**Wheeled humanoid exhibition robot**

**Who and why**
- A science centre's outreach team shows at trade fairs. It wants a life-size humanoid robot on wheels that greets visitors, gestures, speaks and plays video.
- An operator is always in sight.

**Figure and movement**
- Height 1.6 to 2.0 m. With arms down, at most 750 mm wide and 850 mm long, for 800 mm doorways.
- Mass 48 kg.
- Five-fingered hands carry 0.5 kg each. Shoulder to fingertip is at least 600 mm.
- Raises an arm to point ahead within 8 s, turns and nods its head, turns its torso 25° each way and bows at least 8°.
- Picture diagonal at least 8 inches. Speech is clear at 2 m.

**Travel and supply**
- 0.4 m/s on an empty floor; ramps up to 5%.
- 3.5 hours on a charge, at 24 V to suit our chargers.
- Dry halls, 10 to 30 °C, hard floors.

**Safety**
- Near people it rolls at 0.35 m/s at most, and its hands move at 0.3 m/s at most.
- Halts at least 0.5 m short of anything in its way.
- Emergency stop following ISO 13850, on the robot and in the operator's hand. Nothing restarts by itself.
- With power cut, no raised arm drops on a visitor, the robot stays put, and staff can still push it away.
- Stands on a 10° slope, in any direction and pose, with both hands loaded.

**Volume, cost and maker**
- Two a year.
- Aim: USD 15,000 each for bought parts and made pieces.
- A small prototype workshop makes it. There is no money for moulds or dies. Its deburring machine takes pieces up to 300 mm; longer ones are finished by hand.
- Our own staff assemble and repair it with hand tools.

# The design

**1. Start from the arm held out**

The worst joint load is a straight arm held forward. The palm is 598 mm from the shoulder, so 0.5 kg asks 0.5 × 9.81 × 0.6 = 2.9 N m. With the arm's own weight I estimate 7 N m at the shoulder and 2.1 N m at the elbow. The shoulder must hold this for minutes, and also after a stop.

For the base I take half the weight on one wheel. At an estimated 56 kg that is 275 N.

**2. Three wheels, in an A-shape**

The column leans 14°, with its foot forward over a castor. The legs run down and back to two driven wheels 580 mm apart. Seen from the side, this is an A.

- Four wheels would stand better sideways. On a rigid frame, though, an uneven floor lifts one of them, and if that is a driven one the robot veers. Springs would let a 1.8 m figure sway.
- Walking legs would need at least six more strong drives, which the cost aim rules out.

Four 6 V 12 Ah lead batteries lie in the shins, low and to the rear. They weigh 8 kg and cost little. They give 288 Wh; 80% of that at an estimated 65 W lasts 3.5 h.

Each 60 W gearmotor gives 5 N m on a 125 mm wheel, together 160 N. A 5% ramp asks 56 × 9.81 × 0.05 = 27 N. At 75 rpm the robot rolls at 0.49 m/s. Spring brakes hold it. Worm gears of 40:1 as a rule can't be driven back, so freeing the brakes wouldn't let staff push it. A lever on each gearmotor uncouples its wheel instead, as on power wheelchairs.

On three wheels alone it would tip at an estimated 9.5° in its worst pose, bowed and turned with both hands loaded, and at about 50 N sideways at the shoulder. So a steel outrigger behind the castor carries a roller on each side, 290 mm out like the wheels and 5 mm clear of the floor. At the crest of a 5% ramp about 2 mm of this is lost, and 290 × sin 10° × 0.05 = 2.5 mm more if the robot takes it 10° askew. Further askew a roller can touch and lift a driven wheel, and the robot veers.

- Slope: the line that it tips over lies at least 1.87 times as far from the centre of mass. 1.87 × tan 9.5° = 0.31, or 17°, of which the lean onto a roller takes up to 2°.
- Push: 56 × 9.81 × 0.29 / 1.46 = 109 N at the shoulder, or about 100 N after that lean.

**3. Steel where it stands, nylon where it moves**

The spine is 40 × 40 × 2 box tube and the leg struts are 20 × 40 × 3. A strut's weakest section is at its cable port by the hip. There 275 N acts 235 mm behind and 113 mm outboard, which gives about 22 + 29 = 51 MPa in S235. The same load on a front roller, 68 mm ahead of the outrigger, twists its 24 × 6 ends with 19 N m, or 77 MPa in shear.

Shaped pieces are sintered PA12, since moulds can't be paid for by two robots a year. Milled aluminium links would weigh more and cost more machine time. The chest's floor, shelf and back, the shin covers and small blocks are printed in PETG. The column's skins are 2 mm aluminium, cut and bent.

**4. One worm drive, used six times**

A large servo holds 2.4 N m for hours, a third of what the shoulder needs. Spur gears could close that gap, but the arm would fall when power goes. A worm closes it and helps to hold the arm, so waist, bow, both shoulder swings and both lifts share one design:

- Single-start worm, module 2.5, on a 24-tooth wheel.
- Torque: 1.32 × 24 × 0.49 = 15.5 N m from a faster servo of the same size. I rate the nylon wheel at 12.1.
- Speed: 432 × 0.7 / 24 = 12.6°/s, so 90° takes 7.1 s.
- Wear: 12.1 N m on a 30 mm radius is 403 N, or 2.5 MPa if only two flanks of 5 × 16 bear. At 0.066 m/s that is 0.17 MPa m/s. This is too much for a printed worm on a printed wheel by handbook figures, so the worm is polished C45, greased.
- Thrust: the stored limit of 35% gives 18 N m, or 600 N. A 6000 bearing takes it, of 980 allowed.

A potentiometer reads each of these joints directly.

**5. Lighter joints toward the hand**

| Joint | Drive | Holds, N m | Needs, N m (estimate) |
|---|---|---|---|
| Arm twist | large servo, direct | 2.4 | 1.9 |
| Elbow | large servo, 17:26 spur | 3.3 | 2.1 |
| Wrist | micro servo, 12:16 spur | 0.18 | 0.14 |
| Neck turn, nod | large servo, direct | 2.4 | 1.2 for the nod |

Five large servos, each 30 mm wide, don't fit a forearm 50 mm thick. Five micro servos at 12.8 mm pitch take 63 mm of the 72 mm palm. Each winds two tendons, so it opens its finger as well as closing it.

**6. A waist that turns and a chest that bows**

A slewing ring of 110 mm carries the torso, and leads pass through its middle. Above it the chest rocks on two trunnions. A hexagon shaft turns two cranks of 54 mm, which pull on links to the waist deck. The crank's 23° becomes 14° of bow, from -4 to 10°. I estimate 10 N m at the crank with both arms forward, against 12.1.

**7. Stops that don't depend on the computer**

A contactor feeds every drive. The guard's relay, tilt switch, radio receiver and stop button lie in its coil circuit. It holds itself in through its own contact, so only the reset button restores power.

A lidar at shoe height, two range sensors and a sonar feed the guard. It allows 0.3 m/s near people and halts 0.6 m short. With 0.2 s of delay and 1 m/s² of braking, it needs 0.06 + 0.045 = 0.11 m.

The tilt switch opens at 5°. Just under 7°, rollers 130 mm behind the axle and 15 mm above the floor touch down.

**8. Leads**

Supply and data climb the column and pass the waist's bore to two servo boards in the chest. Arm leads run outside the joints in slack loops. Swing and twist have hard stops, so a runaway servo can't pull on them.

**Making**
- Frame: tube sawn, plates laser-cut, then welded and coated. Small plates that hands meet are tumbled. The outrigger is 555 mm long, so its edges are broken by 0.3 mm by hand.
- Skins: laser-cut, and folded or rolled where they aren't flat. They exceed 300 mm, so a 0.3 mm edge break is drawn and brushed by hand.
- Nylon: bearing journals are dressed to 0.04 mm. Worm bearings push into crush ribs without adhesive.
- Turned: worms, wheel hubs, axle housings, elbow axles and finger pins.
- Bought: servos, gearmotors, bearings, slewing ring, castor, batteries, sensors and electronics, except the two servo boards, which are made to order.

**Assembly and service**
1. Fit castor, front rollers, lidar and waist drive to the frame, then the pelvis.
2. Load the rack on the bench and bolt it to the spine; fit the skins.
3. Bolt on each leg with its drive, then its batteries and covers.
4. Build the chest on the deck's trunnions, with the shoulder boxes and neck.
5. Hang the arms; fit the head last.

To change a worm, free both its ends (for a swing the neck comes off and the box is lifted out, for the bow the cross shaft and then the box come out, for a lift the arm below comes off), take off its servo and keeper, and screw it out on the servo's side. The pelvis's back comes off as a hatch over the waist drive.

**Check against the brief**
The model that follows lacks the four changes asked for here (more range sensors, safety-rated stop parts, no-back clutches and higher front rollers), and all hold up its release; mass, run time and cost need new sums.
- Height 1.81 m, width about 670 mm over the service lead that hangs from the right shoulder, length about 760 mm: met.
- Mass 48 kg: missed, at an estimated 56 kg. Steel worms and lead batteries are part of the price. Lithium iron phosphate batteries would save about 5 kg, if the chargers suit and the slope sum holds without that low weight; does the centre accept the rest?
- 3.5 h: not shown, as the sum has no reserve for the added sensors; to be tested. Their load must be added up first: above 230 / 3.5 = 66 W in all, larger batteries are needed. 24 V: met.
- 0.5 kg a hand: met by joint torque, hooked in the fingers or on the palm. A fingertip pinches with only about 1.3 N.
- Reach: met, 695 mm.
- Pointing: met, 7.1 s. Head turn ±60° and nod ±20°, torso ±30°, bow 10°: met.
- Picture: met, 9 inches. Speech from four 5 W loudspeakers: to be tested.
- 0.4 m/s: met. 5% ramps: met by the drives, 160 N against 27. That the front rollers stay clear isn't shown: within 10° of straight, 2 + 2.5 = 4.5 of their 5 mm is lost, which leaves 0.5 mm for tyre squash and weld tolerance, and further askew one can touch. They must hang higher, enough for a ramp taken at any angle, with a new slope sum. That the guard doesn't take a ramp for an obstacle is to be tested.
- Speeds near people: set to 0.3 m/s rolling and 0.25 m/s at the hands; to be tested.
- Halting distance: set to 0.6 m; to be tested. Overhanging table tops, drops beside or behind, and a shoe in the 6° or so that each front roller hides from the lidar, aren't seen: missed there. Range sensors must be added at table height, behind those rollers' shadows, and facing the floor beside all three wheels, since the castor swings sideways in a turn, and behind the driven two; the guard needs more ports for them.
- Emergency stop: latching, with separate reset, on the robot and on the transmitter in the operator's hand, which is bought as a set with its receiver. It has one channel and ordinary parts, short of the PL c that ISO 13850 asks: missed. Safety-rated parts must replace them, the radio's included; one channel of these can reach PL c, and conformity is then still to be assessed.
- Power cut: the worms should hold the shoulders, but at a lead angle of 5.7° the margin is thin, so this is to be tested. Forearms sink against their servos' gears and twists onto their stops; to be tested. The bow may creep at its worst load. So each shoulder, twist, elbow and bow drive must get a no-back clutch, which only its servo can turn; each worm's must hold 12.1 / 24 = 0.5 N m. Arms and chest must make room for them, with new joint sums, and staff must be able to free anyone whom a locked arm holds. Wheels held: met up to a 5% ramp, as the brakes give 2 × 8 / 0.0625 = 256 N against 27; for 10° see below. Pushing with both wheels uncoupled: about 56 × 9.81 × 0.02 = 11 N on a hard floor; to be tested. Nothing brakes the robot then, so staff keep hold of it until both levers are back.
- 10° slope: not tipping is met by the sum for the front rollers as they hang now, at about 15° in the worst pose; higher ones leave less. Not sliding isn't shown: the driven wheels must hold 56 × 9.81 × sin 10° = 95 N by their grip, and bear least when the robot faces downhill. Their load in the worst pose must be worked out; if the grip falls short, the castor needs a brake too. Beyond 9.5° the robot leans on a front roller and a driven wheel lifts; whether the other wheel's brake then keeps it in its place is to be tested. About 100 N sideways at the shoulder still tips it; can the centre keep visitors from leaning on it?
- Dry halls with hard floors: met; the joints have no seals. 10 to 30 °C: to be tested, since there are no fans.
- Two a year without moulds or dies: met; the black front panel needs only a simple form to bend it over. Hand tools: met, but for a vice that presses the foot bearings onto the worms.
- Cost: not costed; bought parts and made pieces must be priced against the USD 15,000 before release. Hobby-class servos, one shared worm drive, printed nylon and lead batteries serve it.

design.py (build123d, millimetres) builds the pieces and their assembly, and ends with product, the parts list, where each made piece names the folder of its shop programs. Its other words: bodies: what moves as one, the first standing still; joins: how the copies of a body hold; joints: a tree, each at 0 in the pose drawn; stops: copies that meet at the end of a range; loops: pins that close a linkage; couples: gears, screws, belts and cables; rolls: how it runs on the floor; cables: drawn only; order: each copy with the way it comes from, and how far; show: about six seconds of the product at work; along: threaded on before the wire is fixed; yearly: how many are made in a year; spec: the ratings, loads, sizes and flows of such a product; drives: what moves each axis; tools: tool points with their payload. Part 1 of 7:

FILE: design.py
import math
from contextlib import contextmanager
from functools import cache

from build123d import *


ADD, CUT, KEEP = Mode.ADD, Mode.SUBTRACT, Mode.INTERSECT
X, Y, Z = Vector(1, 0, 0), Vector(0, 1, 0), Vector(0, 0, 1)
BOTH = (-1, 1)


def sin(degrees):
    return math.sin(math.radians(degrees))


def cos(degrees):
    return math.cos(math.radians(degrees))


def spot(point, up):
    """The place of a screw or a round part: its seat, and the way that its head or axis points."""
    return Location(Plane(origin=point, z_dir=up))


def ring_of(radius, count, start=0):
    return [(radius * cos(start + 360 * k / count), radius * sin(start + 360 * k / count)) for k in range(count)]


# ============================================================ SIZES: shared parts
LEAD_IN = 0.5  # chamfer of seats and spigots
EDGE_BREAK = 0.3  # the cut edges of the large sheets are brushed to this before they are coated
PILOT = {2.2: 1.7, 2.9: 2.3, 3.5: 2.8, 4.2: 3.4}  # holes that tapping screws cut their thread in
PILOT_PETG = {2.2: 1.9, 2.9: 2.5, 3.5: 3}  # wider, or the stiffer plastic cracks
BOND = 0.3  # a printed seat is so much wider than its bearing, which is set in adhesive against a shoulder
KEEPER, KEEPER_GRIP = (12, 4.3, 1), 0.2  # the washer that clamps a bearing on its journal, which ends so far inside the ring
SLIDE = 0.1  # pin holes and the other journals are dressed by hand to this fit
CLOSE = 0.04  # and so are bearing journals, and the pilots and micro horns' sockets that place a gear or carry its torque, to this
FLAT_ROOM = 0.15  # across the flats of a large servo's horn or an elbow's axle, in its printed socket
DOG_ROOM = 0.25  # a dog goes into its slot as printed; screws then clamp the two pieces, so that this room is no lost motion
CRUSH, CRUSH_RIBS, CRUSH_RIB = 0.06, 12, (2, 0.4)  # the seats of a worm drive are so much under their bearings, on ribs so wide and high, which give as the ring is pushed in
SLOT_PLAY = 1  # of two holes that place a print, one is a slot, so much longer toward the other
CLINCH, CLINCH_M5 = 4.2, 6.4  # the holes of an M3 and an M5 clinch nut
CLEAR = {2: 2.4, 2.2: 2.5, 2.9: 3.3, 3: 3.4, 3.5: 4, 4: 4.5, 4.2: 4.5, 5: 5.5, 6: 6.6, 8: 9}
BEARINGS = {"6805": (25, 37, 7, 28.8), "6801": (12, 21, 5, 14.9), "688": (8, 16, 5, 10.6), "6001": (12, 28, 8, 17),
            "6000": (10, 26, 8, 15.1), "6705": (25, 32, 4, 27.4)}  # bore, outside, width, inner ring

# Large servo: its output on the z axis, the top of its case at z = 0
SERVO_W, SERVO_Y, SERVO_H = 30, (-17, 49), 52
SERVO_TAB_Y, SERVO_TAB_Z = (-27, 59), (-14, -10)
SERVO_HOLES = [(x, y) for x in (-9, 9) for y in (-22, 54)]
SERVO_SCREWS = [spot((x, y, SERVO_TAB_Z[0]), -Z) for x, y in SERVO_HOLES]
HORN, HORN_Z = (22, 10), (3, 8)

# Micro servo, likewise
MICRO_W, MICRO_Y, MICRO_H, MICRO_CAP = 12.2, (-6, 17), 28, 5
MICRO_TAB_Y, MICRO_TAB_Z, MICRO_HOLES = (-10.7, 21.7), (-11, -9), (-8.4, 19.4)
SPLINE, SPLINE_TOP = (4.8, 4.2, 21), 4  # over its teeth, at their roots, and their number
MICRO_HUB, MICRO_ARMS, MICRO_HORN_Z = 7, (11, 5), (0.5, 3.5, 5)  # the horn that it is sold with: hub; both arms, snipped short; the hub's foot, the arms' underside and the top

POT, POT_H, POT_SHAFT, POT_FLAT, POT_REACH = 12, 7, 4, 1.2, 10  # joint potentiometer

# Bus servos: stall torque and what they hold for hours (N m), the torque limit stored in each (a share of stall), free speed (degrees a second)
LARGE_RATING, WORM_RATING, MICRO_RATING = (8, 2.4, 0.4, 240), (4.4, 1.32, 0.35, 432), (0.44, 0.15, 0.55, 400)
WORM_EFFICIENCY, SPUR_EFFICIENCY, TENDON_EFFICIENCY = 0.49, 0.9, 0.8
WHEEL_RATED = 12.1  # N m that a worm's nylon wheel bears for hours; its servo could give more

# Worm drive: a polished steel worm runs greased on a nylon wheel. The wheel's axis is y, the worm stands on its +x side and the servo hangs under it
WORM_M, WORM_D, WORM_HALF, WORM_RUN_OUT = 2.5, 25, 16, 3.5
WORM_LEAD, WORM_ROOT, WORM_CREST = math.pi * WORM_M, WORM_D / 2 - 1.25 * WORM_M, WORM_D / 2 + WORM_M
WORM_TIP, WORM_FOOT = 26, -32  # where its bearings lie: a 6000 takes the thrust both ways (600 N at most, of 980 allowed), and a 6705 keeps the side load off the servo
WORM_TOP, WORM_ROOM, WORM_FLOAT = WORM_TIP + BEARINGS["6000"][2], 31, 0.5  # so far the foot stays clear of its bearing's face and of the horn's top
THRUST_CAP = (41, 21, 2)  # outside, bore, thickness
THRUST_SCREWS = [Pos(x, y, WORM_TOP + THRUST_CAP[2]) for x, y in ring_of(16.5, 3)]
WORM_FIT = 0.01  # the foot is turned so much over the 6705's bore (k5), and the tip so much under the 6000's (g6), which it slides out of
WORM_NECK, WORM_SHOULDER, WORM_COLLAR = 18, 14.6, (27, 3)  # diameters beside the thread and under the 6000; diameter and height of the collar over the 6705
WORM_END, WORM_TAP, WORM_HOLLOW = WORM_TOP - KEEPER_GRIP, 11, (14, 42)  # the keeper's M4 is tapped so deep; the foot is drilled so wide and deep, to keep the arms light
FOOT_RING = (32, 29.4, HORN_Z[0] - 0.2)  # lies on the servo and keeps the 6705 in its seat, free of end load
WHEEL_TEETH, WHEEL_W, WHEEL_TIP, WORM_PLAY = 24, 16, 66, 0.5
GASH_D, GASH_TILT = 44, 6.5  # each gap follows a round that is wider than the worm, so that three teeth bear, and in their middle
TOOTH_GAIN = 0.6  # the wheel's teeth are the weaker: they are thickened, and the thread is thinned to match
WORM_X = (WORM_M * WHEEL_TEETH + WORM_D) / 2
WORM_SERVO = Pos(0, 0, WORM_FOOT - HORN_Z[0]) * Rot(0, 0, 90)
WORM_MOUNT = WORM_FOOT - HORN_Z[0] + SERVO_TAB_Z[1]  # the face that the servo's tabs bear on

# ============================================================ SIZES: column (in its own frame: z along it from the pelvis joint, y to the rear)
LEAN = 14
COLUMN = Pos(0, -49, 778) * Rot(-LEAN, 0, 0)
SKIN_R, SKIN_ANGLE, SKIN_END, SHEET = 166, 60, -508, 2
SIDE_X, SIDE_FRONT = 142, -81.8  # inner face and front edge of the side plates
REAR_PATH = [(141, 0), (141, -245), (111, -285), (111, -560)]  # middle of the rear cover
TUBE, TUBE_WALL, TUBE_R, SPINE_Y = 40, 2, 4, 74
SHELF_T, SHELF_LIP, SHELF_Z = 2, 22, dict(top=0, middle=-270, bottom=-484)
SHELF_PATH = [(-SIDE_X + SHELF_T / 2, -SHELF_LIP), (-SIDE_X + SHELF_T / 2, -SHELF_T / 2), (SIDE_X - SHELF_T / 2, -SHELF_T / 2), (SIDE_X - SHELF_T / 2, -SHELF_LIP)]
SHELF_SCREW_Y, SHELF_SCREW_DROP = dict(top=(32, 76), middle=(-40, 40), bottom=(-40, 40)), 15


def on_skin(arc, z, radius=SKIN_R, measured=SKIN_R):
    """A place on the rolled front, so far round from its crown; the arc is measured at a radius of its own."""
    angle = math.degrees(arc / measured)
    return spot((radius * sin(angle), -radius * cos(angle), z), (sin(angle), -cos(angle), 0))


BATTEN_L, BATTEN_Z, RIB_H = 200, (-208, -408), 14
BATTEN_SKIN_SCREWS = [on_skin(164, z) for z in range(-85, 86, 34)]
BATTEN_SIDE_SCREWS = [spot((SIDE_X + SHEET, -69, z), X) for z in (-50, 50)]
RIB_SKIN_SCREWS = [on_skin(arc, -SHELF_T - RIB_H / 2) for arc in (-110, -55, 0, 55, 110)]
RIB_SCREWS = [Pos(x, -150, 0) for x in (-30, 30)]
CORNERS = [Pos(SIDE_X, REAR_PATH[k][0] - SHEET / 2, z) for k, z in ((0, -40), (0, -200), (3, -330), (3, -450))]
CORNER, CORNER_SCREWS = 18, [spot((SHEET, -12, 0), X), spot((-12, SHEET, 0), Y)]
PANEL_T, PANEL_ENDS = 3, ((-160, 105), (-387, 80))  # middle and radius of its round ends
SKIN_MIDDLE, PANEL_MIDDLE, PORT_D = SKIN_R - SHEET / 2, SKIN_R + PANEL_T / 2, 56
PANEL_SCREWS = [on_skin(s * arc, z, SKIN_R + PANEL_T) for arc, z in ((0, -64), (46, -76), (82, -110), (96, -159), (91, -208), (86, -259), (80, -309), (75, -359), (68, -409), (36, -449)) for s in (BOTH if arc else (1,))]
BAFFLE_T, BAFFLE_FACE, GRILLES = 5, -177, ((-156, 84), (-385, 72))  # height and diameter of each white grille
SPEAKER_D, SPEAKER_RIM, SPEAKER_DEPTH, GRILLE_T = 57, 3, 22, 4
BAFFLE_SCREWS, BAFFLE_BOSS = [spot((0, SHEET - SKIN_R, z), Y) for z in (-112, -235, -320)], 7  # its bosses reach through the panel
POD_AT, POD_D, POD_Y = Pos(152, 0, -52), 100, (-132, 20)
POD_FACE, POD_FOOT = Pos(0, POD_Y[0], 0) * Rot(90, 0, 0), (44, 58)  # the width of the tab under the grille, and how far down it reaches
POD_SCREWS = [spot((SIDE_X + SHEET + 4 - POD_AT.position.X, y, 0), X) for y in (-60, -20)]
POD_PORT = spot((SIDE_X + SHEET, 4, POD_AT.position.Z), X)
GUSSET_AT, GUSSET_SCREWS = Pos(SIDE_X + SHEET, -44, -103), [spot((5, y, -22), X) for y in (-8, 8)]
NOSE_ROWS = [(-509, 141.8, -166, -86, 104), (-540, 141.8, -160, -85, 102), (-570, 141, -149, -80, 97), (-596, 134, -133, -72, 88), (-616, 120, -117, -64, 80)]  # z, half width, crown, corner, rear
CHIN_ROWS = [(-616, 110, -111, 85, -5), (-640, 108, -105, 86, 0), (-665, 102, -94, 87, 6), (-692, 90, -76, 86, 14), (-714, 70, -48, 82, 24)]  # z, half width, front, rear, widest
NOSE_WALL, NOSE_SHIELD, NOSE_SLOT = 2.5, 116, 92
CHIN_LIP = 2  # the height of the rim inside the fairing's mouth
CHIN_SLOT_X, CHIN_SLOT_Z = 26, (-655, -682)
NOSE_SCREWS = [spot((SIDE_X + SHEET, y, -530), X) for y in (-60, 50)]
CHIN_SCREWS = [Pos(x, y, NOSE_ROWS[-1][0] + 4) for x, y in ((-70, -62), (70, -62), (-92, 30), (92, 30))]

# Electrics in the column
RACK_Y, RACK_HALF, RACK_Z = SPINE_Y - TUBE / 2 - SHEET, 128, (-258, -18)
RACK_SCREWS = [spot((0, RACK_Y, z), -Y) for z in (-66, -200)]
RACK_SLEEVE = (8, 4.3, 40)  # passes the spine's rear wall, so that the bolt clamps the front wall only
SLEEVES_AT = [screw * Pos(0, 0, -SHEET - TUBE_WALL) * Rot(180, 0, 0) for screw in RACK_SCREWS]
MODULES = {"Servo converter": (74, 74, 32), "Logic converter": (60, 50, 22), "Motor driver": (85, 50, 22), "Contactor": (48, 44, 46), "Main fuse": (50, 20, 22), "Charge fuse": (50, 20, 22), "Fuse block": (76, 40, 30),
           "Stop receiver": (46, 32, 16), "Tilt switch": (40, 26, 16), "Amplifier": (50, 36, 16), "Computer": (116, 112, 38), "USB hub": (60, 36, 22), "Guard controller": (80, 24, 16)}
MODULE_TAB, TERMINALS = 3, {"Contactor": 6, "Fuse block": 5, "Motor driver": 9, "Guard controller": 9}  # the others have four
RACK_LAYOUT = [(name, Pos(x, RACK_Y, z) * Rot(90, 0, 0) * Rot(0, 0, turn)) for name, x, z, turn in (
    ("Servo converter", -84, -72, 90), ("Servo converter", 84, -72, 90), ("Logic converter", -88, -172, 90), ("Contactor", 88, -168, 90), ("Stop receiver", 0, -40, 0),
    ("Amplifier", 0, -95, 0), ("Tilt switch", 0, -150, 0), ("Guard controller", 0, -178, 0), ("Motor driver", 0, -232, 0))]
SHELF_LAYOUT = [(name, Pos(x, y, SHELF_Z["middle"]) * Rot(0, 0, turn)) for name, x, y, turn in (("Computer", 0, -62, 90), ("Fuse block", 76, 80, 0), ("Charge fuse", -76, 80, 0))]  # the fuses lie behind the rear cover
ANTENNA, ANTENNA_STUD, ANTENNA_AT = (18, 70), 12, Pos(-97, -50, 0)  # the column is metal all round, so the computer's antenna stands on the top shelf, inside the nylon pelvis
ANTENNA_SOCKET = Pos(-43, 20, MODULES["Computer"][2])
REAR_FITTINGS = {"Stop button": (0, -45, 22), "Reset button": (-70, -45, 22), "Isolator": (70, -195, 22), "Charge socket": (-70, -195, 16)}  # x, z and the hole


def module_screws(name):
    return [Pos(s * (MODULES[name][0] / 2 + 6), 0, MODULE_TAB) for s in BOTH]


def module_terminals(name):
    (length, width, _), count = MODULES[name], TERMINALS.get(name, 4)
    return [((length - 22) * (k / (count - 1) - 0.5), width / 2 - 4.5) for k in range(count)]


def layout_screws(layout):
    return [at * screw for name, at in layout for screw in module_screws(name)]


# Caster, on the floor's axes
CASTER_AT, CASTER_WHEEL, CASTER_TRAIL, CASTER_H, CASTER_PLATE_T = Pos(0, -208, 0), (50, 20), 18, 72, 6
CASTER_BOLTS = [spot((x, y, CASTER_H - 2.5), -Z) for x in (-23, 23) for y in (-23, 23)]

# Guard: a lidar under the caster's plate sweeps all round at the height of a shoe. Two range sensors look through the fairing's upper slots,
# into the caster's shadow and at the floor ahead; a sonar in the rear cover watches behind the wheels
LIDAR, LIDAR_HEAD, LIDAR_SOCKET = (38, 21), (35, 34), (12, 8)  # width and height of its base, of its head, and of the socket that centres it in the plate
LIDAR_AT = Pos(0, 116, CASTER_H) * Rot(180, 0, 0)  # from the caster's axis
LIDAR_SCREWS = [Pos(s * 29, 0, MODULE_TAB) for s in BOTH]
RANGER, RANGER_EARS, RANGER_ROOM, RANGER_TOE = (14, 10, 9), (30, 1.5), 0.4, 10  # its case; width and thickness of its ears; its play in the pocket; degrees outward
RANGER_AT = Pos(CHIN_SLOT_X - 1, -93, CHIN_SLOT_Z[0] + 1) * Rot(LEAN, 0, 0) * Rot(0, 0, RANGER_TOE) * Rot(90, 0, 0)  # the left one's lens, in the column's frame; it looks level
RANGER_SCREWS = [spot((s * 11.5, 0, -RANGER[2]), -Z) for s in BOTH]
SONAR, SONAR_AT = (22, 18), spot((0, REAR_PATH[0][0] + SHEET / 2, -195), Y)  # its thread, and its depth behind the cover's face

# ============================================================ SIZES: leg (the left one; x = 0 is its outer face, the hip at the origin)
HIP_Y, HIP_Z, SPLAY, RAKE = SPINE_Y + TUBE, -114, 3.5, 29.5
HIP = (COLUMN * Pos(0, HIP_Y, HIP_Z)).position
LEG = Pos(207, HIP.Y, HIP.Z) * Rot(0, -SPLAY, 0)
LEG_T, LEG_R, LEG_TOE, LEG_HEEL, LEG_KINKS = 42, 90, (166, -600), (330, -600), (470, 530)  # the kinks lie so far along its front and rear edge
RIM_WALL, RIM_CUTS, RIM_INSET = 3, (110, 400), 6
RIM_DOTS = [spot((x, -LEG_R, -s), -Y) for x in (-13, 13) for s in range(30, 460, 55)] + [Rot(-a, 0, 0) * spot((x, -LEG_R, 0), -Y) for x in (-13, 13) for a in (15, 50)]
STRUT, STRUT_WALL, STRUT_R, STRUT_END = (20, 40), 3, 5, (235, -515)
HIP_DISC, HIP_PLATE_T, HIP_FLANGE_T = 108, 6, 8
STRUT_ANGLE, STRUT_L = math.degrees(math.atan2(STRUT_END[0], -STRUT_END[1])), round(math.hypot(*STRUT_END))
STRUT_AT = Pos(SHEET - LEG_T + STRUT[0] / 2, 0, 0) * Rot(STRUT_ANGLE, 0, 0)
STRUT_SCREWS = [STRUT_AT * spot((-STRUT[0] / 2 - SHEET, 0, -s), -X) for s in (110, 270, 430)]
HIP_PLATE_AT = Pos(SHEET - LEG_T, 0, 0) * Rot(STRUT_ANGLE, 0, 0) * Rot(0, -90, 0)
HIP_BOLTS, STRUT_PORT, MOTOR_PORT = [(x, y) for x in (-23, 23) for y in (-33, 33)], spot((STRUT[0] / 2, 0, 0), X), spot((-LEG_T, 305, -440), -X)
PORT_HOLE, GROMMET = 18, (23, 14, 1.5)  # grommet: flange, bore, lip
HIP_CAP_D, HIP_CAP_T, HIP_WINDOW, HIP_POCKET = 120, 9, 44, 15
HIP_CAP_AT, HIP_CAP_POCKETS = Rot(STRUT_ANGLE, 0, 0), [spot((HIP_CAP_T - 4, y, z), X) for y, z in ring_of(34, 6)]
HIP_CAP_SCREWS = [HIP_CAP_AT * screw for screw in HIP_CAP_POCKETS]
WHEEL_D, WHEEL_WIDE, WHEEL_X, AXLE_Y = 125, 32, 75, 235  # the wheel's inner face, from the foot plate
FOOT_T, FOOT_W, FOOT_BEND = 5, 90, 54
FOOT_PATH = [(-FOOT_T / 2, -38), (-FOOT_T / 2, FOOT_BEND), (-FOOT_T / 2 - 72 * sin(SPLAY), FOOT_BEND + 72 * cos(SPLAY))]
FOOT_MIDDLE = SHEET - LEG_T - FOOT_T / 2
# A roller on a spur behind each wheel meets the floor at 7 degrees, long before the robot is over its balance at 19; tipped further, the wheels lift and push no more
ROLLER, ROLLER_REACH, ROLLER_CLEAR, ROLLER_SLEEVE = (40, 14), 130, 15, 15  # diameter and width; behind the axle; above the floor; the length of the sleeve that it turns on
ROLLER_AT = spot((0, ROLLER_REACH, ROLLER_CLEAR + (ROLLER[0] - WHEEL_D) / 2), X)
AXLE = Pos(LEG.position.X + FOOT_MIDDLE / cos(SPLAY) + (HIP.Z - WHEEL_D / 2 - FOOT_BEND) * sin(SPLAY) / cos(SPLAY) + FOOT_T / 2, HIP.Y + AXLE_Y, WHEEL_D / 2)
AXLE_Z = AXLE * Rot(0, 90, 0)  # the same, with z along the axle
# Two more rollers hang 5 above the floor beside the caster, as far out as the wheels, and widen the base as soon as the robot leans
FRONT_ROLLER = (282.5, -180, 5 + ROLLER[0] / 2)  # on the floor's axes: where the left one's axis leaves its arm
FRONT_ROLLER_AT, ROLLER_ARM_AT = spot(FRONT_ROLLER, X), Pos(FRONT_ROLLER[0] - FOOT_T / 2, FRONT_ROLLER[1], FRONT_ROLLER[2])
OUTRIGGER_T, OUTRIGGER_Y, OUTRIGGER_H = 6, -112, (40, 24)  # thickness, middle, and height over the caster plate and at the ends
MOTOR_BOLTS, WHEEL_BOLTS = ring_of(28, 3, 0), ring_of(21, 4, 45)
SHAFT_D, SHAFT_END, KEY, KEY_AT = 12, 89, (4, 25), 56
HOUSING_D, HOUSING_FLANGE, HOUSING_L, HUB_D, HUB_FLANGE, HUB_END = 38, (72, 5), 40, 24, (55, 6), 90
HOUSING_BORE, HOUSING_SPIGOT = BEARINGS["6001"][1] + 0.02, 12  # H7 and without a shoulder: the outer ring floats, and the gearmotor's bearings place the shaft
MOTOR_PILOT, SHAFT_SHOULDER = (30, -FOOT_T - 1), (15, -3)  # diameter and end of the gearmotor's centring boss, and of its shaft's step
WHEEL_BEARING_AT = HOUSING_L - BEARINGS["6001"][2]
SHAFT_SLEEVE = (16, 12.2, WHEEL_BEARING_AT - SHAFT_SHOULDER[1])  # the end screw clamps hub, inner ring and this sleeve on the shaft's step
HUB_NOSE, KEYWAY = (17, 2), 7.8  # the keyway's depth is DIN 6885's
SHIN_T, SHIN_WALL, BOOT_TOP, BOOT_WALL = 36, 2, -425, 2.5
SHIN_PEAK, SHIN_CORNER = (175, 5), 232  # the cover's top, down the leg and behind its middle; its front corner
BOOT_ROWS = [(BOOT_TOP, SHIN_T, (139, 336)), (-448, 50, (151, 338)), (-478, 71, (157, 337)), (-540, 76, (161, 334)), (-604, 77, (167, 329))]  # z, how far it stands out, front and rear
BOOT_MOUTH = (155, 326)  # the opening in its top, under the shin cover
BOOT_ARCH, BOOT_RIVETS = ((6, 54), -573), [(30, -442), (44, -466), (56, -492), (59, -520), (61, -548)]  # the notch in its toe that the tyre shows through; (x, z) of the rivets along its front edge
RAKED = Rot(RAKE, 0, 0)  # -z runs down the leg, and y across it to the rear
SHIN_SCREWS = [RAKED * spot((-SHEET, across, -s), -X) for s, across in ((221, -50), (245, 69), (425, -72), (440, 66))]
BOOT_SCREWS = [spot((-SHEET, y, z), -X) for y, z in ((176, -480), (322, -462), (317, -516))]
HUB_CAP_AT = spot((BOOT_ROWS[-1][1], AXLE_Y, -574), X)

# They stand on a steel tray with valves and tabs upward, 60 degrees from upright; the tabs take fully insulated receptacles
BATTERY, BATTERY_TAB = (50, 151, 94), (66, 3.5)  # the tabs' distance from the middle, and their height
PAD, PAD_GAP = (80, 30, 3), 2  # foam, squeezed by a third, takes up the batteries' tolerance in all three directions
CRADLE_AT, CRADLE_HALF, CRADLE_FLOOR = RAKED * Pos(0, -3, -386), BATTERY[1] + (PAD_GAP + SHEET) / 2, 2 * SHEET - LEG_T + STRUT[0]
CRADLE_PATH = [(16, CRADLE_HALF), (CRADLE_FLOOR - SHEET / 2, CRADLE_HALF), (CRADLE_FLOOR - SHEET / 2, -CRADLE_HALF), (16, -CRADLE_HALF)]
CRADLE_W, TRAY_Y, TRAY_L = BATTERY[2] - 4, -BATTERY[2] / 2 - PAD_GAP - SHEET / 2, 280
TRAY_PATH = [(CRADLE_FLOOR - SHEET / 2, -CRADLE_W / 2), (CRADLE_FLOOR - SHEET / 2, TRAY_Y), (26, TRAY_Y)]
BATTERY_Z = [(s * BATTERY[1] - PAD_GAP) / 2 for s in (1, -1)]  # upper, lower
BATTERIES_AT = [CRADLE_AT * Pos(CRADLE_FLOOR + BATTERY[0] / 2, -BATTERY[2] / 2, z) * Rot(-90, 0, 0) for z in BATTERY_Z]
TRAY_PADS_AT = [CRADLE_AT * Location(Plane((CRADLE_FLOOR + BATTERY[0] / 2, TRAY_Y + SHEET / 2, z), x_dir=Z, z_dir=Y)) for z in BATTERY_Z]
CRADLE_PAD_AT = CRADLE_AT * Location(Plane((0, 0, CRADLE_HALF - SHEET / 2), x_dir=Y, z_dir=-Z))
SHIN_PADS_AT = [CRADLE_AT * Location(Plane((SHIN_T - SHIN_WALL, 0, z), x_dir=Y, z_dir=-X)) for z in (75, -45)]
TRIM_L, TAB_ROOM = 96, 16  # two tongues of the outer plate press foam on the lids; round the tabs the plate stands so far back
TRIMS_AT = [CRADLE_AT * Pos(-SHEET / 2, BATTERY[2] / 2 + PAD_GAP, z) for z in BATTERY_Z]
MAIN_FUSE_AT, BATTERY_PORT = RAKED * Location(Plane((0, 63, -306), x_dir=-Z, z_dir=X)), RAKED * spot((0, 12, -208), X)


def along_leg(s, across):
    """(y, z) of a point so far down the leg and so far behind its middle."""
    return s * sin(RAKE) + across * cos(RAKE), across * sin(RAKE) - s * cos(RAKE)


RIM_EDGE = LEG_R - RIM_INSET
RIM_HOLES = {"top": [along_leg(70, -RIM_EDGE), along_leg(-RIM_EDGE, 0), along_leg(70, RIM_EDGE)], "front": [along_leg(s, -RIM_EDGE) for s in (170, 340)], "rear": [along_leg(s, RIM_EDGE) for s in (170, 340)],
             "toe": [along_leg(425, -RIM_EDGE), (166, -535)], "heel": [along_leg(440, RIM_EDGE), (329, -505)]}

# ============================================================ SIZES: pelvis and waist
PELVIS_FOOT = COLUMN.position.Z + COLUMN.position.Y * sin(LEAN) / cos(LEAN)  # where the column's top crosses y = 0
PELVIS_ROWS = [(PELVIS_FOOT, LEAN, 145, -217, 93, -62), (855, 9, 144, -170, 116, -30), (925, 4, 141, -140, 126, -8), (1000, 0, 136, -110, 127, 8), (1035, 0, 133, -100, 125, 12), (1052, 0, 128, -94, 121, 13), (1062, 0, 118, -86, 112, 13)]  # z, tilt, half width, front, rear, widest
PELVIS_LEVELS = [PELVIS_FOOT, 800, 835, 870, 903, 934, 962, 987, 1009, 1028, 1043, 1054, 1062]
PELVIS_WALL, PELVIS_FLANGE, PELVIS_SEAM, PELVIS_TOP = 2.5, 8, 996, PELVIS_ROWS[-1][0]
PELVIS_SIDE_SEAM = 33  # in the column's frame. The pelvis is quartered to fit the printer
CAP_LUG, CAP_PAD = (16, 9), 2.4  # width and thickness of the lugs that the pelvis cap is screwed to, and the cap under each head
CAP_LUGS = {"front": spot((134.6, 8, PELVIS_SEAM + 9), X), "back": spot((50, 125.7, PELVIS_SEAM + 9), Y)}
PELVIS_SCREWS = [spot((x, y, -SHELF_T), -Z) for x, y in ((-62, -124), (62, -124), (-118, 75), (118, 75))]
LOUVRES, LOUVRE_PITCH, LOUVRE_W, LOUVRE_LOW = 11, 11, 5, 846
LOUVRE_Y, LOUVRE_STEP = (-160, -2), 11  # the lowest one's ends, and how much shorter each next one is
BACK_LOUVRE_Y, PELVIS_KNOB = (62, 96), spot((143, 63, 48), X)  # the knob is in the column's frame
BADGE = [(0, 858, 6), (58, 884, 8), (58, 985, 12)]
WAIST = Pos(0, -15, 0)
WAIST_PLATE_Z, WAIST_PLATE_T, WAIST_RANGE, STOP_HALF = 1020, 5, 30, 9
SLEW, SLEW_H, SLEW_Z = (110, 84, 54), 12, WAIST_PLATE_Z + WAIST_PLATE_T
SLEW_BOLTS, NECK_SCREWS, DECK_SCREWS = ring_of(48.5, 4, 45), ring_of(34, 4, 45), ring_of(35, 4, 0)
WAIST_DRIVE = WAIST * Pos(0, 0, WAIST_PLATE_Z - 28) * Rot(0, 0, -40) * Rot(90, 0, 0)
WAIST_BOLTS = [spot((64, -20, z), -Y) for z in (-24, 18)]  # through the whole bracket into the steel plate
DOWEL, DOWEL_HOLE = (5, 20), 5.1  # three dowels centre the slewing ring; two of them also place the bracket, and the one in its round hole takes the worm's thrust
WAIST_DOWELS = [WAIST_DRIVE * spot(((SLEW[0] + DOWEL[0] + 0.06) / 2 * cos(a), 20, (SLEW[0] + DOWEL[0] + 0.06) / 2 * sin(a)), Y) for a in (-27, 27, 190)]
WAIST_SPIGOT, WAIST_DOGS = (SLEW[2] - SLIDE, 46, SLEW_H + 7), 12  # outside, bore and length of the wheel's pilot; the width of the neck's two keys in its end
WAIST_POT = spot((0, -9, 0), Y)
WAIST_BRIDGE_SCREWS = [spot((x, -23, z), -Y) for x, z in ((66, -8), (50, 22.5))]
WAIST_NECK_D, WAIST_NECK_Z, RING_TOP = 84, (SLEW_Z + SLEW_H + 1, 1112), 1076

# ============================================================ SIZES: arm (the left one; +x is outward, the limb hangs along -z)
SHOULDER = (196, 40, 1457)  # where swing and lift cross
ARM_OUT, ELBOW_DROP, FOREARM = 34, 328, 200
ARM_POSE = {"L": dict(swing=9, lift=-5, twist=0, elbow=70, wrist=-10), "R": dict(swing=4, lift=9.5, twist=-8, elbow=70, wrist=-14)}
ARM_RANGE = dict(swing=(-30, 100), lift=(-6, 55), twist=(-40, 40), elbow=(0, 90), wrist=(-60, 60))

# End stops of swing and twist, which keep the arm off its leads: a bent lug runs in a blind groove of the face opposite
SWING_STOP, TWIST_STOP = (28, 8), (23.5, 5.5)  # each lug's radius and width
STOP_DEPTH, STOP_ROOM = 5, 0.5  # of the groove, and round the lug
STOP_LUG_HALF, STOP_PAST = 7, 1  # degrees: half the lug without its round ends, and how far the groove runs on past the range
SWING_MIDDLE = 45  # the swing's groove is centred on its lid's diagonal, up and to the rear, so that a quarter turn makes the left lid the right one

# Swing box, in the worm drive's frame
BOX_AT = Pos(-100, 0, 0) * Rot(0, 0, 90)
BOX_HALF, BOX_X, BOX_TOP, WHEEL_ROOM = 20, (-40, 72), 40, 69
WHEEL_NOTCH = 15  # so far from the wheel's axis its room is open to the servo's, and the wall between them ends square
LID, LID_T, LID_LIP = 76, 12, 3
LID_SCREWS = [spot((x, BOX_HALF + LID_T - 3, z), Y) for x in (-29, 29) for z in (-29, 29)]
BOX_FOOT_SCREWS = [Pos(x, y, WORM_MOUNT + 6) for x, y in ((-47, 0), (56, -24), (56, 24))]
BOX_TOP_SCREWS = [Pos(x, 0, BOX_TOP + 6) for x in (-22, 68)]
JOURNAL, RACE = 25 - CLOSE, 28.5  # in a 6805, and the shoulder for its inner ring
BEARING_FAR = BOX_HALF + LID_T - LID_LIP  # outer face of each swing bearing
TONGUE_W, TONGUE_END = 15, 5
WHEEL_SCREWS = [spot((0, 8, z), Y) for z in (-7.5, 7.5)]
POT_BRIDGE = 3

# Shoulder fork
HUB_FACE, HUB_ROOT, HUB_ROOF, HUB_HIGH = -66, -45, -28, 45
LIFT_GAPS, LIFT_POT = range(-3, 6), 11  # the wheel has teeth only where the worm walks, and the arm's head hoods them; the potentiometer's face
CHEEK_Y, CHEEK_R, CHEEK_FROM = (30, 40), 39, -62
CHEEK_SCREWS = [spot((-54, CHEEK_Y[1] - 1, z), Y) for z in (-34, -11.5, 11.5, 34)]
CHEEK_PEG, CHEEK_PEGS = (6, 4), [(-54, z) for z in (-23, 23)]  # they place each cheek, and so the worm against its wheel
CAP_D, CAP_T = 57, 5
CAP_SCREWS = [spot((0, CHEEK_Y[1] + CAP_T - 1.5, z), Y) for z in (-22, 22)]

# Arm head and twist collar, from the lift axis
HEAD_X, HEAD_HALF, HEAD_END, HEAD_WALL = (-8, 74), 26, -118, 19
COLLAR_X, COLLAR_HALF, COLLAR_Z = (-16, 57), 22, (-186, -96)
TWIST_SERVO = Pos(ARM_OUT, 0, -152) * Rot(0, 0, 90) * Rot(0, 180, 0)
BEARING_GAP = 7  # between the two 6805 of the twist and of the neck
TWIST_BEARINGS = (-171, -178 - BEARING_GAP)  # their lower faces
COLLAR_SCREWS = [spot((x, s * (HEAD_HALF - 0.5), -107), s * Y) for s in BOTH for x in (4, 48)]
COUPLER_HUB, COUPLER_DOGS, COUPLER_DEPTH = 16, 8, 8  # the coupler's pilot, the width of its two dogs, and how far they reach into the spigot
COUPLER_SEAT, COUPLER_NUT, COUPLER_WASHER = -3, -29.5, (10, 5.3, 1)  # an M5 bolt draws it on to the bearings: where its washer and its lock nut bear
NUT_SLOT = 8.1  # holds that nut by its flats
TWIST_COUPLER = Pos(0, 0, ELBOW_DROP + TWIST_BEARINGS[0] + BEARINGS["6805"][2])  # from the elbow axis

# Upper arm, from the elbow axis
UPPER_TOP, UPPER_HALF, UPPER_Y, FORK_X, EAR_R = 140, 30, (-20, 36), (14, 24), 13
UPPER_DECK, FRONT_END, COVER_END = 126, 27, 60
ELBOW_M, ELBOW_TEETH, ELBOW_BACK, ELBOW_GEAR_X = 2, (17, 26), 20, (-37, -27.5)
ELBOW_CENTRES = ELBOW_M * sum(ELBOW_TEETH) / 2
ELBOW_SERVO = Location(Plane((-FORK_X[1], ELBOW_CENTRES * sin(ELBOW_BACK), ELBOW_CENTRES * cos(ELBOW_BACK)), x_dir=Y, z_dir=-X)) * Rot(0, 0, 180)
AXLE_D, AXLE_FLAT, AXLE_TAP, AXLE_RACE = 12, 4.5, 12, 14.5  # two flats carry the elbow's torque into the nylon at 22 MPa
EAR_BORE, EAR_SEAT = 18, FORK_X[1] - BEARINGS["6801"][2]
ELBOW_CAP_D, CAP_SOCKET, GEAR_HUB, GEAR_SOCKET = 32, 6, (22, 16), 14.5
AXLE_L = 2 * FORK_X[1] + CAP_SOCKET + GEAR_SOCKET
UPPER_COVER_SCREWS = [spot((UPPER_HALF + 2.5, y, z), X) for y, z in ((-10, 133), (24, 133), (-10, 72))]

# Forearm: (distance from the elbow, radius)
FOREARM_LINE = [(14.5, 18), (24, 22.5), (45, 25), (70, 24.8), (120, 21), (165, 17), (190, 15.5)]
FOREARM_WALL, FOREARM_END, FOREARM_TONGUE = 2.4, 196, (13.5, 11.5, 21.5)  # tongue: half width, radius, length
FOREARM_SCREWS = [spot((-3.5, y, -s), -X) for y, s in ((-8, 28), (-12.5, 112), (11, 172))]
WRIST_M, WRIST_TEETH, WRIST_GEAR_AT, WRIST_BEARINGS = 0.8, (12, 16), 63, (87, 194)
WRIST_ROOM = 0.3  # each bearing's groove is so much wider than its ring, on the side that takes no thrust
WRIST_FACE, WRIST_CAP, WRIST_PINION_SCREW = (6.5, 16.5), 15, Pos(0, 0, 8)  # the pinion's teeth, from the servo's top; the diameter of its foot
WRIST_SERVO = Pos(0, -WRIST_M * sum(WRIST_TEETH) / 2, -WRIST_GEAR_AT) * Rot(0, 180, 0)
WRIST_SHAFT, WRIST_FLAT, WRIST_PLUG, CUFF = 12 - SLIDE, 4.5, 16, (28, 33)

# Hand, from the wrist: the palm faces -x, the thumb lies toward -y
PALM_ROWS = [(0, (-13, 15), 18, 9), (-9, (-16, 19), 31, 7), (-19, (-17, 20), 36, 4), (-55, (-17, 20), 36, 4), (-66, (-12, 15), 36, 4), (-73, (-8, 11), 35, 4)]  # z, x limits, half width, corner
PALM_SPLIT, HAND_WALL = 8, 1.6
FINGER_SERVOS = [Location(Plane((11, 12.8 * k, -33), x_dir=-Y, z_dir=X)) for k in range(-2, 3)]
FINGERS = {"thumb": Pos(-3, -48, -30) * Rot(-50, 0, 0) * Rot(0, 0, -50), "index": Pos(0, -27, -84) * Rot(-2, 0, 0), "middle": Pos(0, -9, -87), "ring": Pos(0, 9, -85) * Rot(3, 0, 0), "little": Pos(0, 28, -83) * Rot(8, 0, 0)}
FINGER_POSE, THUMB_POSE = {"L": (10, 20, 20), "R": (3, 3, 3)}, {"L": (10, 20, 55), "R": (5, 10, 55)}
PHALANX, FINGER_W, FINGER_T, FINGER_CURL = {"Finger root": 33, "Finger middle": 24, "Finger tip": 23}, 15, 14, 70
KNUCKLE_R, KNUCKLE_SLOT, KNUCKLE_TONGUE, KNUCKLE_GAP = 6.5, 6.2, 5.6, 7.3
KNUCKLE_BASE, TENON = 10, (12.6, 7, 6)
TENDON_R, TENDON_BORE, PIN_D, PIN_L = 4.2, 2, 3, 14
# Each finger has two tendons on one pulley. The extensor, of nylon line, is clamped with 2.5 of stretch (5 N); it pays out within 1.2 of what the flexor winds in, so neither goes slack
FLEXOR, EXTENSOR, EXTENSOR_R = 0.6, 0.4, 5.9  # their diameters, and the radius that the extensor wraps each joint on
PULLEY_D, PULLEY_R, PULLEY_GROOVE = 12.2, 4.7, 1.9  # the last two: radius and height of the wound tendons
LINER, LINER_SEAT, LINER_STOP, KNOT = 2, 2.2, 1.5, 3.5  # each tendon runs in a PTFE tube from its pulley's plane to its knuckle
GUIDE_X, GUIDE_REACH, GUIDE_BAR = (6.1, 10.8, 18.2), 6.7, 4.5  # the guide's underside, plate and bar; from a pulley's axis to the bar, and its thickness
LEAVES = dict(zip(FINGERS, (-1, 1, 1, 1, 1)))  # the thumb's tendons leave toward the wrist
LINER_STARTS = {(name, edge): at * spot((-edge * s * PULLEY_R, s * GUIDE_REACH, PULLEY_GROOVE), s * Y) for at, (name, s) in zip(FINGER_SERVOS, LEAVES.items()) for edge in BOTH}  # edge: -1 the flexor, 1 the extensor
THUMB_TURN = (0.5, -27, -13.5)  # the way of the thumb's extensor slants to here, to stay under the palm's skin
HAND_COVER_SCREWS = [spot((12, y, z), X) for y, z in ((-17.5, -67), (17.5, -67), (-11, -9))]
WRIST_SCREW = spot((9, 0, -10), X)
HAND_PLUG = Pos(2, 17, -13)

# ============================================================ SIZES: chest, on the floor's axes
DECK_Z, DECK_HALF, DECK_Y = (1124, 1134), 110, (-66, 74)
FLOOR_Z, SHELF_TOP, BACK_Y, FRAME_FRONT = (1186, 1194), SHOULDER[2] + WORM_MOUNT, (122, 127), -60
CHEST_SIDE_X, CHEST_SHELF_Z, CHEST_RIB_Z = (96, 102), (SHELF_TOP - 8, SHELF_TOP), (1291, 1299)

# Bow: the chest rocks on two trunnions of the deck. A worm box on its floor turns a cross shaft, whose two cranks pull on the stay links
BOW_PIVOT, BOW_RANGE, POST_X, POST_R = (-30, 1161), (-4, 10), (44.5, 55.5), 16
BRACKET_X, BRACKET_R, BRACKET_PEG, BRACKET_AT = (57, 74), 24, (8, 5), Pos(0, *BOW_PIVOT)
BRACKET_TOP = Pos(sum(BRACKET_X) / 2, 0, FLOOR_Z[0] - BOW_PIVOT[1])
BRACKET_SCREWS = [BRACKET_TOP * Pos(0, y, FLOOR_Z[1] - FLOOR_Z[0]) for y in (-22, 22)]
BOW_POT = spot((BRACKET_X[1] - POT_H, 0, 0), -X)
STAY_HUB, STAY_CRANK, STAY_FOOT, STAY_X = (45, FLOOR_Z[1] - WORM_MOUNT), 54, (48, 1129), (124, 136)
STAY_PIN = (STAY_HUB[0] + STAY_CRANK, STAY_HUB[1])
BOW_BOX, BOW_HEX, BOW_SHAFT_HALF, BOW_TAP = Pos(0, *STAY_HUB) * Rot(0, 0, 90), 14, 115, 14
BOW_BORE = BOW_HEX + 2 * SLIDE  # across the flats of the prints that it slides through; the collars take this room up
STAY_HUB_D, STAY_HUB_X = 68, (1, 10, 18, 21.5)  # from the chest's side: the flange, the hub on it, its face, and the crank's face
STAY_HUB_SCREWS, STAY_CENTRE = [spot((STAY_HUB_X[2], y, z), X) for y, z in ring_of(24, 6, 30)], spot((STAY_HUB_X[2], 0, 0), X)
COLLET, COLLET_SLIT, COLLAR, COLLAR_SCREW = 20, 1.2, (45, 15), spot((17.5, 5, 0), Y)  # a journal's end is slit so far into three jaws, which a bought collar draws shut on the shaft
BOW_JOURNAL, CRANK_JOURNAL = 50, 29  # how far the wheel's reach from its middle, and each flange's inward from the chest's side
STAY_DOGS = (8, 3, (12, 30))  # width, height and radii of the two dogs that turn a crank
PIN_SLEEVE, PIN_WASHER, PIN_END = (10, 6.2), (18, 6.4, 1.6), STAY_X[1] + 0.5  # a link's upper eye turns on a steel sleeve right through the crank, its lower one on a rod right through the deck
CRANK_SLEEVE, ROD_TAP, EYE_BORE = 28, 12, PIN_SLEEVE[0] + SLIDE  # the eyes are reamed

SIDE_FOOT_SCREWS = [spot((99, y, FLOOR_Z[0]), -Z) for y in (-45, 105)]
SIDE_HEAD_SCREWS = [Pos(99, y, SHELF_TOP - 3) for y in (-34, 116)]
BACK_SCREWS = [spot((99, BACK_Y[1], z), Y) for z in (1215, 1295, 1350)]
BOARD, BOARD_T, BOARD_HOLES = (90, 76), 1.6, [(x, y) for x in (-41, 41) for y in (-34, 34)]
CHANNELS = {"swing": 3, "lift": 3, "twist": 3, "elbow": 3, "wrist": 1, "hand": 4, "turn": 3, "tilt": 3, "service": 1}  # amperes of each one's resettable fuse; turn and tilt: the torso's on the left board, the head's on the right
HEADERS = {name: (27 if k > 3 else -27, 24 - 10 * (k if k < 4 else k - 4)) for k, name in enumerate(CHANNELS)}
POT_HEADERS = {f"{name} pot": (11.5 * k - 33.5, -18) for k, name in enumerate(("swing", "lift", "turn", "tilt"))}
BOARD_INLET, INLET_PITCH = (0, -31), 5.08
BOARDS_AT = {side: Pos(s * 48, BACK_Y[0] - 7, 1330) * Rot(90, 0, 0) for side, s in (("L", 1), ("R", -1))}
CHEST_PORT = spot((CHEST_SIDE_X[1], 94, 1336), X)  # for the arm's leads
HUB_AT = Pos(-78, 50, FLOOR_Z[0]) * Rot(180, 0, 0) * Rot(0, 0, 90)

# The cover's side view at each x: front at the belly, at the breast (z 1370), at the screen's top (1475), its shoulder (y, z), its top
CHEST_ROWS = [(0, -92, -91, -62, (-22, 1541), 1569), (45, -91, -90, -60, (-20, 1537), 1566), (85, -84, -84, -48, (-12, 1525), 1553), (112, -69, -70, -36, (-2, 1518), 1544), (131, -54, -54, -22, (8, 1513), 1538)]
CHEST_WALL, CHEST_SEAM, CHEST_FOOT, CHEST_REAR = 2.8, 47, 1230, 130
WING_X = 97  # the cover and its wings meet under the black bands

CHEST_HEM, WING_HEM = [(40, 1252), (62, 1238), (WING_X, 1238)], [(WING_X, 1298), (135, 1326)]
BAND = [(83, 1580), (84, 1374), (50, 1356), (50, 1329), (115, 1362), (111, 1580)]
ARCH = [(52, 1267), (98, 1239), (98, 1194), (76, 1184), (76, 1212), (37, 1249)]
BELLY = [(37, 1248.5), (75.5, 1212), (73, 1183), (53, 1119)]
SCREEN_AT, SCREEN, SCREEN_OPENING, HOOD_R = Pos(0, -63, 1369) * Rot(90 - 8, 0, 0), (116, 220, 10), (100, 205), 150
SCREEN_SCREWS = [spot((x, y, -3), -Z) for x in (-63, 63) for y in (-84, 72)]
COVER_SCREWS = [spot((76, FRAME_FRONT - 4, 1320), -Y), spot((72, -46, CHEST_SHELF_Z[0] + 4), -Y)]
BACK_COVER_SCREWS = [spot((60, CHEST_REAR - 2, CHEST_SHELF_Z[0] + 4), Y)]
BELLY_SCREWS, BELLY_BACK, BELLY_POST = [spot((x, -90, 1214), -Y) for x in (-51, 51)], -94, (-85, 1229)  # the posts' face and top

# ============================================================ SIZES: neck and head
NECK = Pos(0, CHEST_SEAM, 0)
NECK_DECK_Z = (SHOULDER[2] + BOX_TOP, SHOULDER[2] + BOX_TOP + 6)
NECK_SERVO, NECK_BEARINGS, YOKE_Z = NECK * Pos(0, 0, NECK_DECK_Z[0] - SERVO_TAB_Z[1]), (1519, 1526 + BEARING_GAP), (1543, 1574)
NECK_COUPLER = NECK * Pos(0, 0, NECK_BEARINGS[0]) * Rot(0, 180, 0)
NUT_FLOOR = 27  # so far from the neck's axis the floor of the nut's slot ends square
NOD = Pos(0, 50, 1635)
NOD_BEARING = NOD * spot((-43, 0, 0), -X)
NOD_SERVO = NOD * Location(Plane((22, 0, 0), x_dir=Y, z_dir=X))
NOD_SERVO_SCREWS = [Pos(x, y, SERVO_TAB_Z[1]) for x, y in SERVO_HOLES]
NECK_RANGE, NOD_RANGE, NECK_PORT = 60, 20, (-17, 21)
NOD_STOP, NOD_LUG = NOD_RANGE + 3, (11, (52, 79))  # the limp head sinks back so far, onto a lug of the yoke: its thickness, and its foot and tip from the axis
MASK_BACK, MASK_WALL = 24, 2.4
MASK_ROWS = [(1599, 12, 24), (1603, 23, 35), (1612, 35, 43), (1630, 48, 47), (1662, 58, 48), (1700, 62, 46), (1740, 61, 45), (1767, 53, 39), (1784, 40, 29), (1795, 25, 17), (1799, 12, 8)]  # z, half width, depth
FEATURES = [  # x, z, half width, reach down, reach up, height: each a soft mound or hollow, on both sides
    (0, 1673, 9, 7, 30, 18), (12, 1669, 6, 5, 8, 6), (28, 1711, 17, 10, 9, -6), (28, 1710, 11, 5, 5, 3), (27, 1730, 22, 7, 12, 2.5), (38, 1680, 16, 20, 14, 3),
    (0, 1648, 16, 3, 7, 6), (0, 1637, 14, 6, 3, 6), (0, 1643, 19, 2.5, 2.5, -3), (0, 1614, 15, 9, 9, 2)]
EYES, EYE = [(x, 1711) for x in (-28, 28)], (25, 8)
HEAD_RING, HEAD_RING_LOW = (MASK_BACK, MASK_BACK + 6), 1650
JAW = [(53, 1660), (48, 1626, 40), (28, 1596, 25)]  # the black rim behind the chin
HEAD_ARM_SCREWS = [spot((30, MASK_BACK + 1, z), -Y) for z in (1672, 1692)]
MASK_SCREWS = [spot((x, HEAD_RING[1], z), Y) for x, z in ((-51, 1735), (51, 1735), (0, 1783))]
SKULL_ROWS = [(MASK_BACK + 0.3, 66, 1622, 1796), (60, 68, 1628, 1799), (100, 66, 1640, 1793), (135, 56, 1656, 1776), (158, 39, 1676, 1755), (168, 18, 1697, 1733)]  # y, half width, bottom, top
SKULL_SCREWS = [spot((s * 67, 36, 1709), s * X) for s in BOTH]
LOCKS = [  # root, tip and width of each faceted lock on the left side
    ((48, 50, 1760), (70, 78, 1764), 36), ((46, 85, 1760), (92, 122, 1772), 42), ((36, 120, 1752), (112, 196, 1784), 42), ((16, 100, 1768), (38, 165, 1793), 38),
    ((54, 58, 1718), (78, 84, 1716), 42), ((52, 95, 1716), (98, 135, 1722), 46), ((36, 130, 1712), (104, 184, 1726), 44), ((12, 145, 1725), (30, 205, 1745), 40),
    ((48, 72, 1686), (80, 100, 1682), 34), ((44, 108, 1682), (104, 150, 1668), 40), ((18, 130, 1680), (44, 185, 1668), 40)]
SPIKE = ((-94, 134, 1662), (-114, 144, 1619), 17)  # on the right side only


# ============================================================ FEATURES (each works on the piece being built)
def block(x, y, z, mode=ADD, r=0, along=Axis.Z, at=Location()):
    """A block between limits, with its edges along one axis rounded."""
    (x0, x1), (y0, y1), (z0, z1) = sorted(x), sorted(y), sorted(z)
    solid = Solid.make_box(x1 - x0, y1 - y0, z1 - z0, Plane((x0, y0, z0)))
    add((solid.fillet(r, solid.edges().filter_by(along)) if r else solid).moved(at), mode=mode)


def span(width, middle=0):
    return middle - width / 2, middle + width / 2


def barrel(d, a, b):
    return Solid.make_cylinder(d / 2, (Vector(b) - Vector(a)).length, Plane(origin=a, z_dir=Vector(b) - Vector(a)))


def boss(d, a, b, mode=ADD, edge=0):
    """A round from a to b; edge rounds its end at b."""
    solid = barrel(d, a, b)
    add(solid.fillet(edge, [min(solid.edges().filter_by(GeomType.CIRCLE), key=lambda e: (e.arc_center - Vector(b)).length)]) if edge else solid, mode=mode)


def turned(profile, at=Location(), mode=ADD):
    """Revolves (radius, height) corners about the z axis of a place."""
    section = Face(Wire.make_polygon([(r, 0, z) for r, z in profile]))
    add(Solid.revolve(section, 360, Axis.Z).moved(at), mode=mode)


def seat(d, mouth, floor):
    """A bore with a lead-in at its mouth."""
    depth = (Vector(floor) - Vector(mouth)).length
    turned([(0, 0), (d / 2 + LEAD_IN, 0), (d / 2, LEAD_IN), (d / 2, depth), (0, depth)], spot(mouth, Vector(floor) - Vector(mouth)), CUT)


def slotted_seat(d, mouth, floor, along):
    """A seat that holds its pin across only, with a lead-in at its mouth."""
    run = Vector(floor) - Vector(mouth)
    rim = lambda out, z: stadium(d + SLOT_PLAY + 2 * out, d + 2 * out).outer_wire().moved(Plane(mouth, x_dir=along, z_dir=run).location * Pos(0, 0, z))
    add(Solid.make_loft([rim(LEAD_IN, 0), rim(0, LEAD_IN), rim(0, run.length)], ruled=True), mode=CUT)


def bearing_seat(size, mouth, floor):
    seat(BEARINGS[size][1] + BOND, mouth, floor)


def ribbed_seat(size, mouth, floor):
    """Its crush ribs centre a bearing and grip it without adhesive, so that it can be pushed out again."""
    r, (wide, high), pitch = (BEARINGS[size][1] - CRUSH) / 2, CRUSH_RIB, 360 / CRUSH_RIBS
    half, run = math.degrees(wide / 2 / r), Vector(floor) - Vector(mouth)
    seat(2 * r, mouth, floor)
    add([skin_band(r - 1, r + high, (k * pitch + half, (k + 1) * pitch - half), (0, run.length)).moved(spot(mouth, run)) for k in range(CRUSH_RIBS)], mode=CUT)


def clamped_journal(size, screw, at):
    """A bearing's journal, with the pilot of its keeper's screw (diameter, length); at: the shoulder."""
    bore, _, width, _ = BEARINGS[size]
    spigot(bore - CLOSE, at.position, (at * Pos(0, 0, width - KEEPER_GRIP)).position)
    holes([at * Pos(0, 0, width)], PILOT[screw[0]], screw[1] + 0.5)


def spigot(d, root, tip):
    """A journal with a lead-in at its tip."""
    length = (Vector(tip) - Vector(root)).length
    turned([(0, 0), (d / 2, 0), (d / 2, length - LEAD_IN), (d / 2 - LEAD_IN, length), (0, length)], spot(root, Vector(tip) - Vector(root)))


def holes(places, d, depth, start=0, mode=CUT, at=Location()):
    """A hole (or a boss) under each screw's seat, from start to depth; a negative start lies above the seat."""
    add([Solid.make_cylinder(d / 2, depth - start, Plane((0, 0, -depth))).moved(at * place) for place in places], mode=mode)


def outline(corners):
    """A face in XY through corners (u, v) or (u, v, radius)."""
    face = Face(Wire.make_polygon([(c[0], c[1], 0) for c in corners]))
    for u, v, r in (c for c in corners if len(c) > 2):
        face = face.fillet_2d(r, [face.vertices().sort_by_distance((u, v, 0))[0]])
    return face


def prism(axis, corners, limits):
    """Corners (y, z) extruded along X, (x, z) along Y or (x, y) along Z, between limits."""
    low, high = sorted(limits)
    plane = {"X": Plane.YZ.offset(low), "Y": Plane.XZ.offset(-high), "Z": Plane.XY.offset(low)}[axis]
    face = corners if isinstance(corners, Face) else outline(corners)
    return Solid.extrude(face.moved(plane.location), plane.z_dir * (high - low))


def slab(axis, corners, limits, mode=ADD, at=Location()):
    add(prism(axis, corners, limits).moved(at), mode=mode)


def mirrored(half):
    """A whole outline from its +x half."""
    return [*half, *[(-c[0], *c[1:]) for c in reversed(half) if c[0]]]


def flatted(d, flat, limits):
    """A round along z with a flat on its +x side."""
    half = math.sqrt(d * d / 4 - flat * flat)
    rim = Wire([Edge.make_three_point_arc((flat, half), (-d / 2, 0), (flat, -half)), Edge.make_line((flat, -half), (flat, half))])
    return prism("Z", Face(rim), limits)


def two_flats(d, flat, limits):
    """A round along z with a flat on its +x and its -x side."""
    half = math.sqrt(d * d / 4 - flat * flat)
    rim = [edge for s in BOTH for edge in (Edge.make_line((s * flat, -s * half), (s * flat, s * half)), Edge.make_three_point_arc((s * flat, s * half), (0, s * d / 2), (-s * flat, s * half)))]
    return prism("Z", Face(Wire(rim)), limits)


def stadium(length, width):
    """A face with round ends, along x."""
    a, r = (length - width) / 2, width / 2
    return Face(Wire([Edge.make_line((-a, -r), (a, -r)), Edge.make_three_point_arc((a, -r), (a + r, 0), (a, r)), Edge.make_line((a, r), (-a, r)), Edge.make_three_point_arc((-a, r), (-a - r, 0), (-a, -r))]))


def kidney(radius, width, middle, half):
    """A face with round ends, bent round the origin; its angles count from +y toward +x."""
    on = lambda out, a, ahead=0: (out * sin(middle + a) + ahead * cos(middle + a), out * cos(middle + a) - ahead * sin(middle + a))
    side = lambda s: Edge.make_three_point_arc(*[on(radius + s * width / 2, s * a) for a in (-half, 0, half)])
    end = lambda s: Edge.make_three_point_arc(on(radius + s * width / 2, s * half), on(radius, s * half, s * width / 2), on(radius - s * width / 2, s * half))
    return Face(Wire([edge for s in BOTH for edge in (side(s), end(s))]))


def stop_lug(size, middle):
    return kidney(*size, middle, STOP_LUG_HALF)


def stop_groove(size, middle, travel):
    """Lets its lug travel so many degrees to each side of its middle."""
    return kidney(size[0], size[1] + 2 * STOP_ROOM, middle, travel + STOP_PAST + STOP_LUG_HALF)


def rounded(x, y, r, z=0):
    """A rounded rectangle's rim at height z, for lofts."""
    return outline([(x[0], y[0], r), (x[1], y[0], r), (x[1], y[1], r), (x[0], y[1], r)]).outer_wire().moved(Pos(0, 0, z))


def between(rows, z):
    """A smooth reading of rows at z."""
    k = max(0, min(len(rows) - 2, sum(r[0] <= z for r in rows) - 1))
    a, b, before, after = rows[k], rows[k + 1], rows[max(k - 1, 0)], rows[min(k + 2, len(rows) - 1)]
    h = b[0] - a[0]
    t = (z - a[0]) / h
    return [(1 + 2 * t) * (1 - t) ** 2 * a[i] + t * (1 - t) ** 2 * h * (b[i] - before[i]) / (b[0] - before[0]) + t * t * (3 - 2 * t) * b[i] + t * t * (t - 1) * h * (after[i] - a[i]) / (after[0] - a[0]) for i in range(1, len(a))]


def half_gap(module, count, thin, r):
    """Half the angle between two involute teeth of 20 degrees, at a radius; thin is taken off each tooth."""
    pitch = module * count / 2
    base = pitch * cos(20)
    involute = lambda r: math.degrees(math.sqrt(r * r - base * base) / base - math.acos(base / r))
    return 90 / count + math.degrees(thin / 2 / pitch) + involute(max(r, base)) - involute(pitch)


def teeth(module, count, thin):
    """An involute gear's face, with a gap on +x."""
    pitch = module * count / 2
    base, tip, root = pitch * cos(20), pitch + module, pitch - 1.25 * module
    gap = lambda r: half_gap(module, count, thin, r)
    point = lambda r, a: (r * cos(a), r * sin(a))
    foot, step, edges = max(base, root), 360 / count, []
    for k in range(count):
        for a, way in ((k * step, 1), ((k + 1) * step, -1)):
            edges.append(Edge.make_three_point_arc(*[point(r, a + way * gap(r)) for r in (foot, (foot + tip) / 2, tip)]))
            if foot > root:
                edges.append(Edge.make_line(point(root, a + way * gap(foot)), point(foot, a + way * gap(foot))))
        edges.append(Edge.make_line(point(tip, k * step + gap(tip)), point(tip, (k + 1) * step - gap(tip))))
        edges.append(Edge.make_line(point(root, k * step - gap(foot)), point(root, k * step + gap(foot))))
    return Face(Wire(edges))
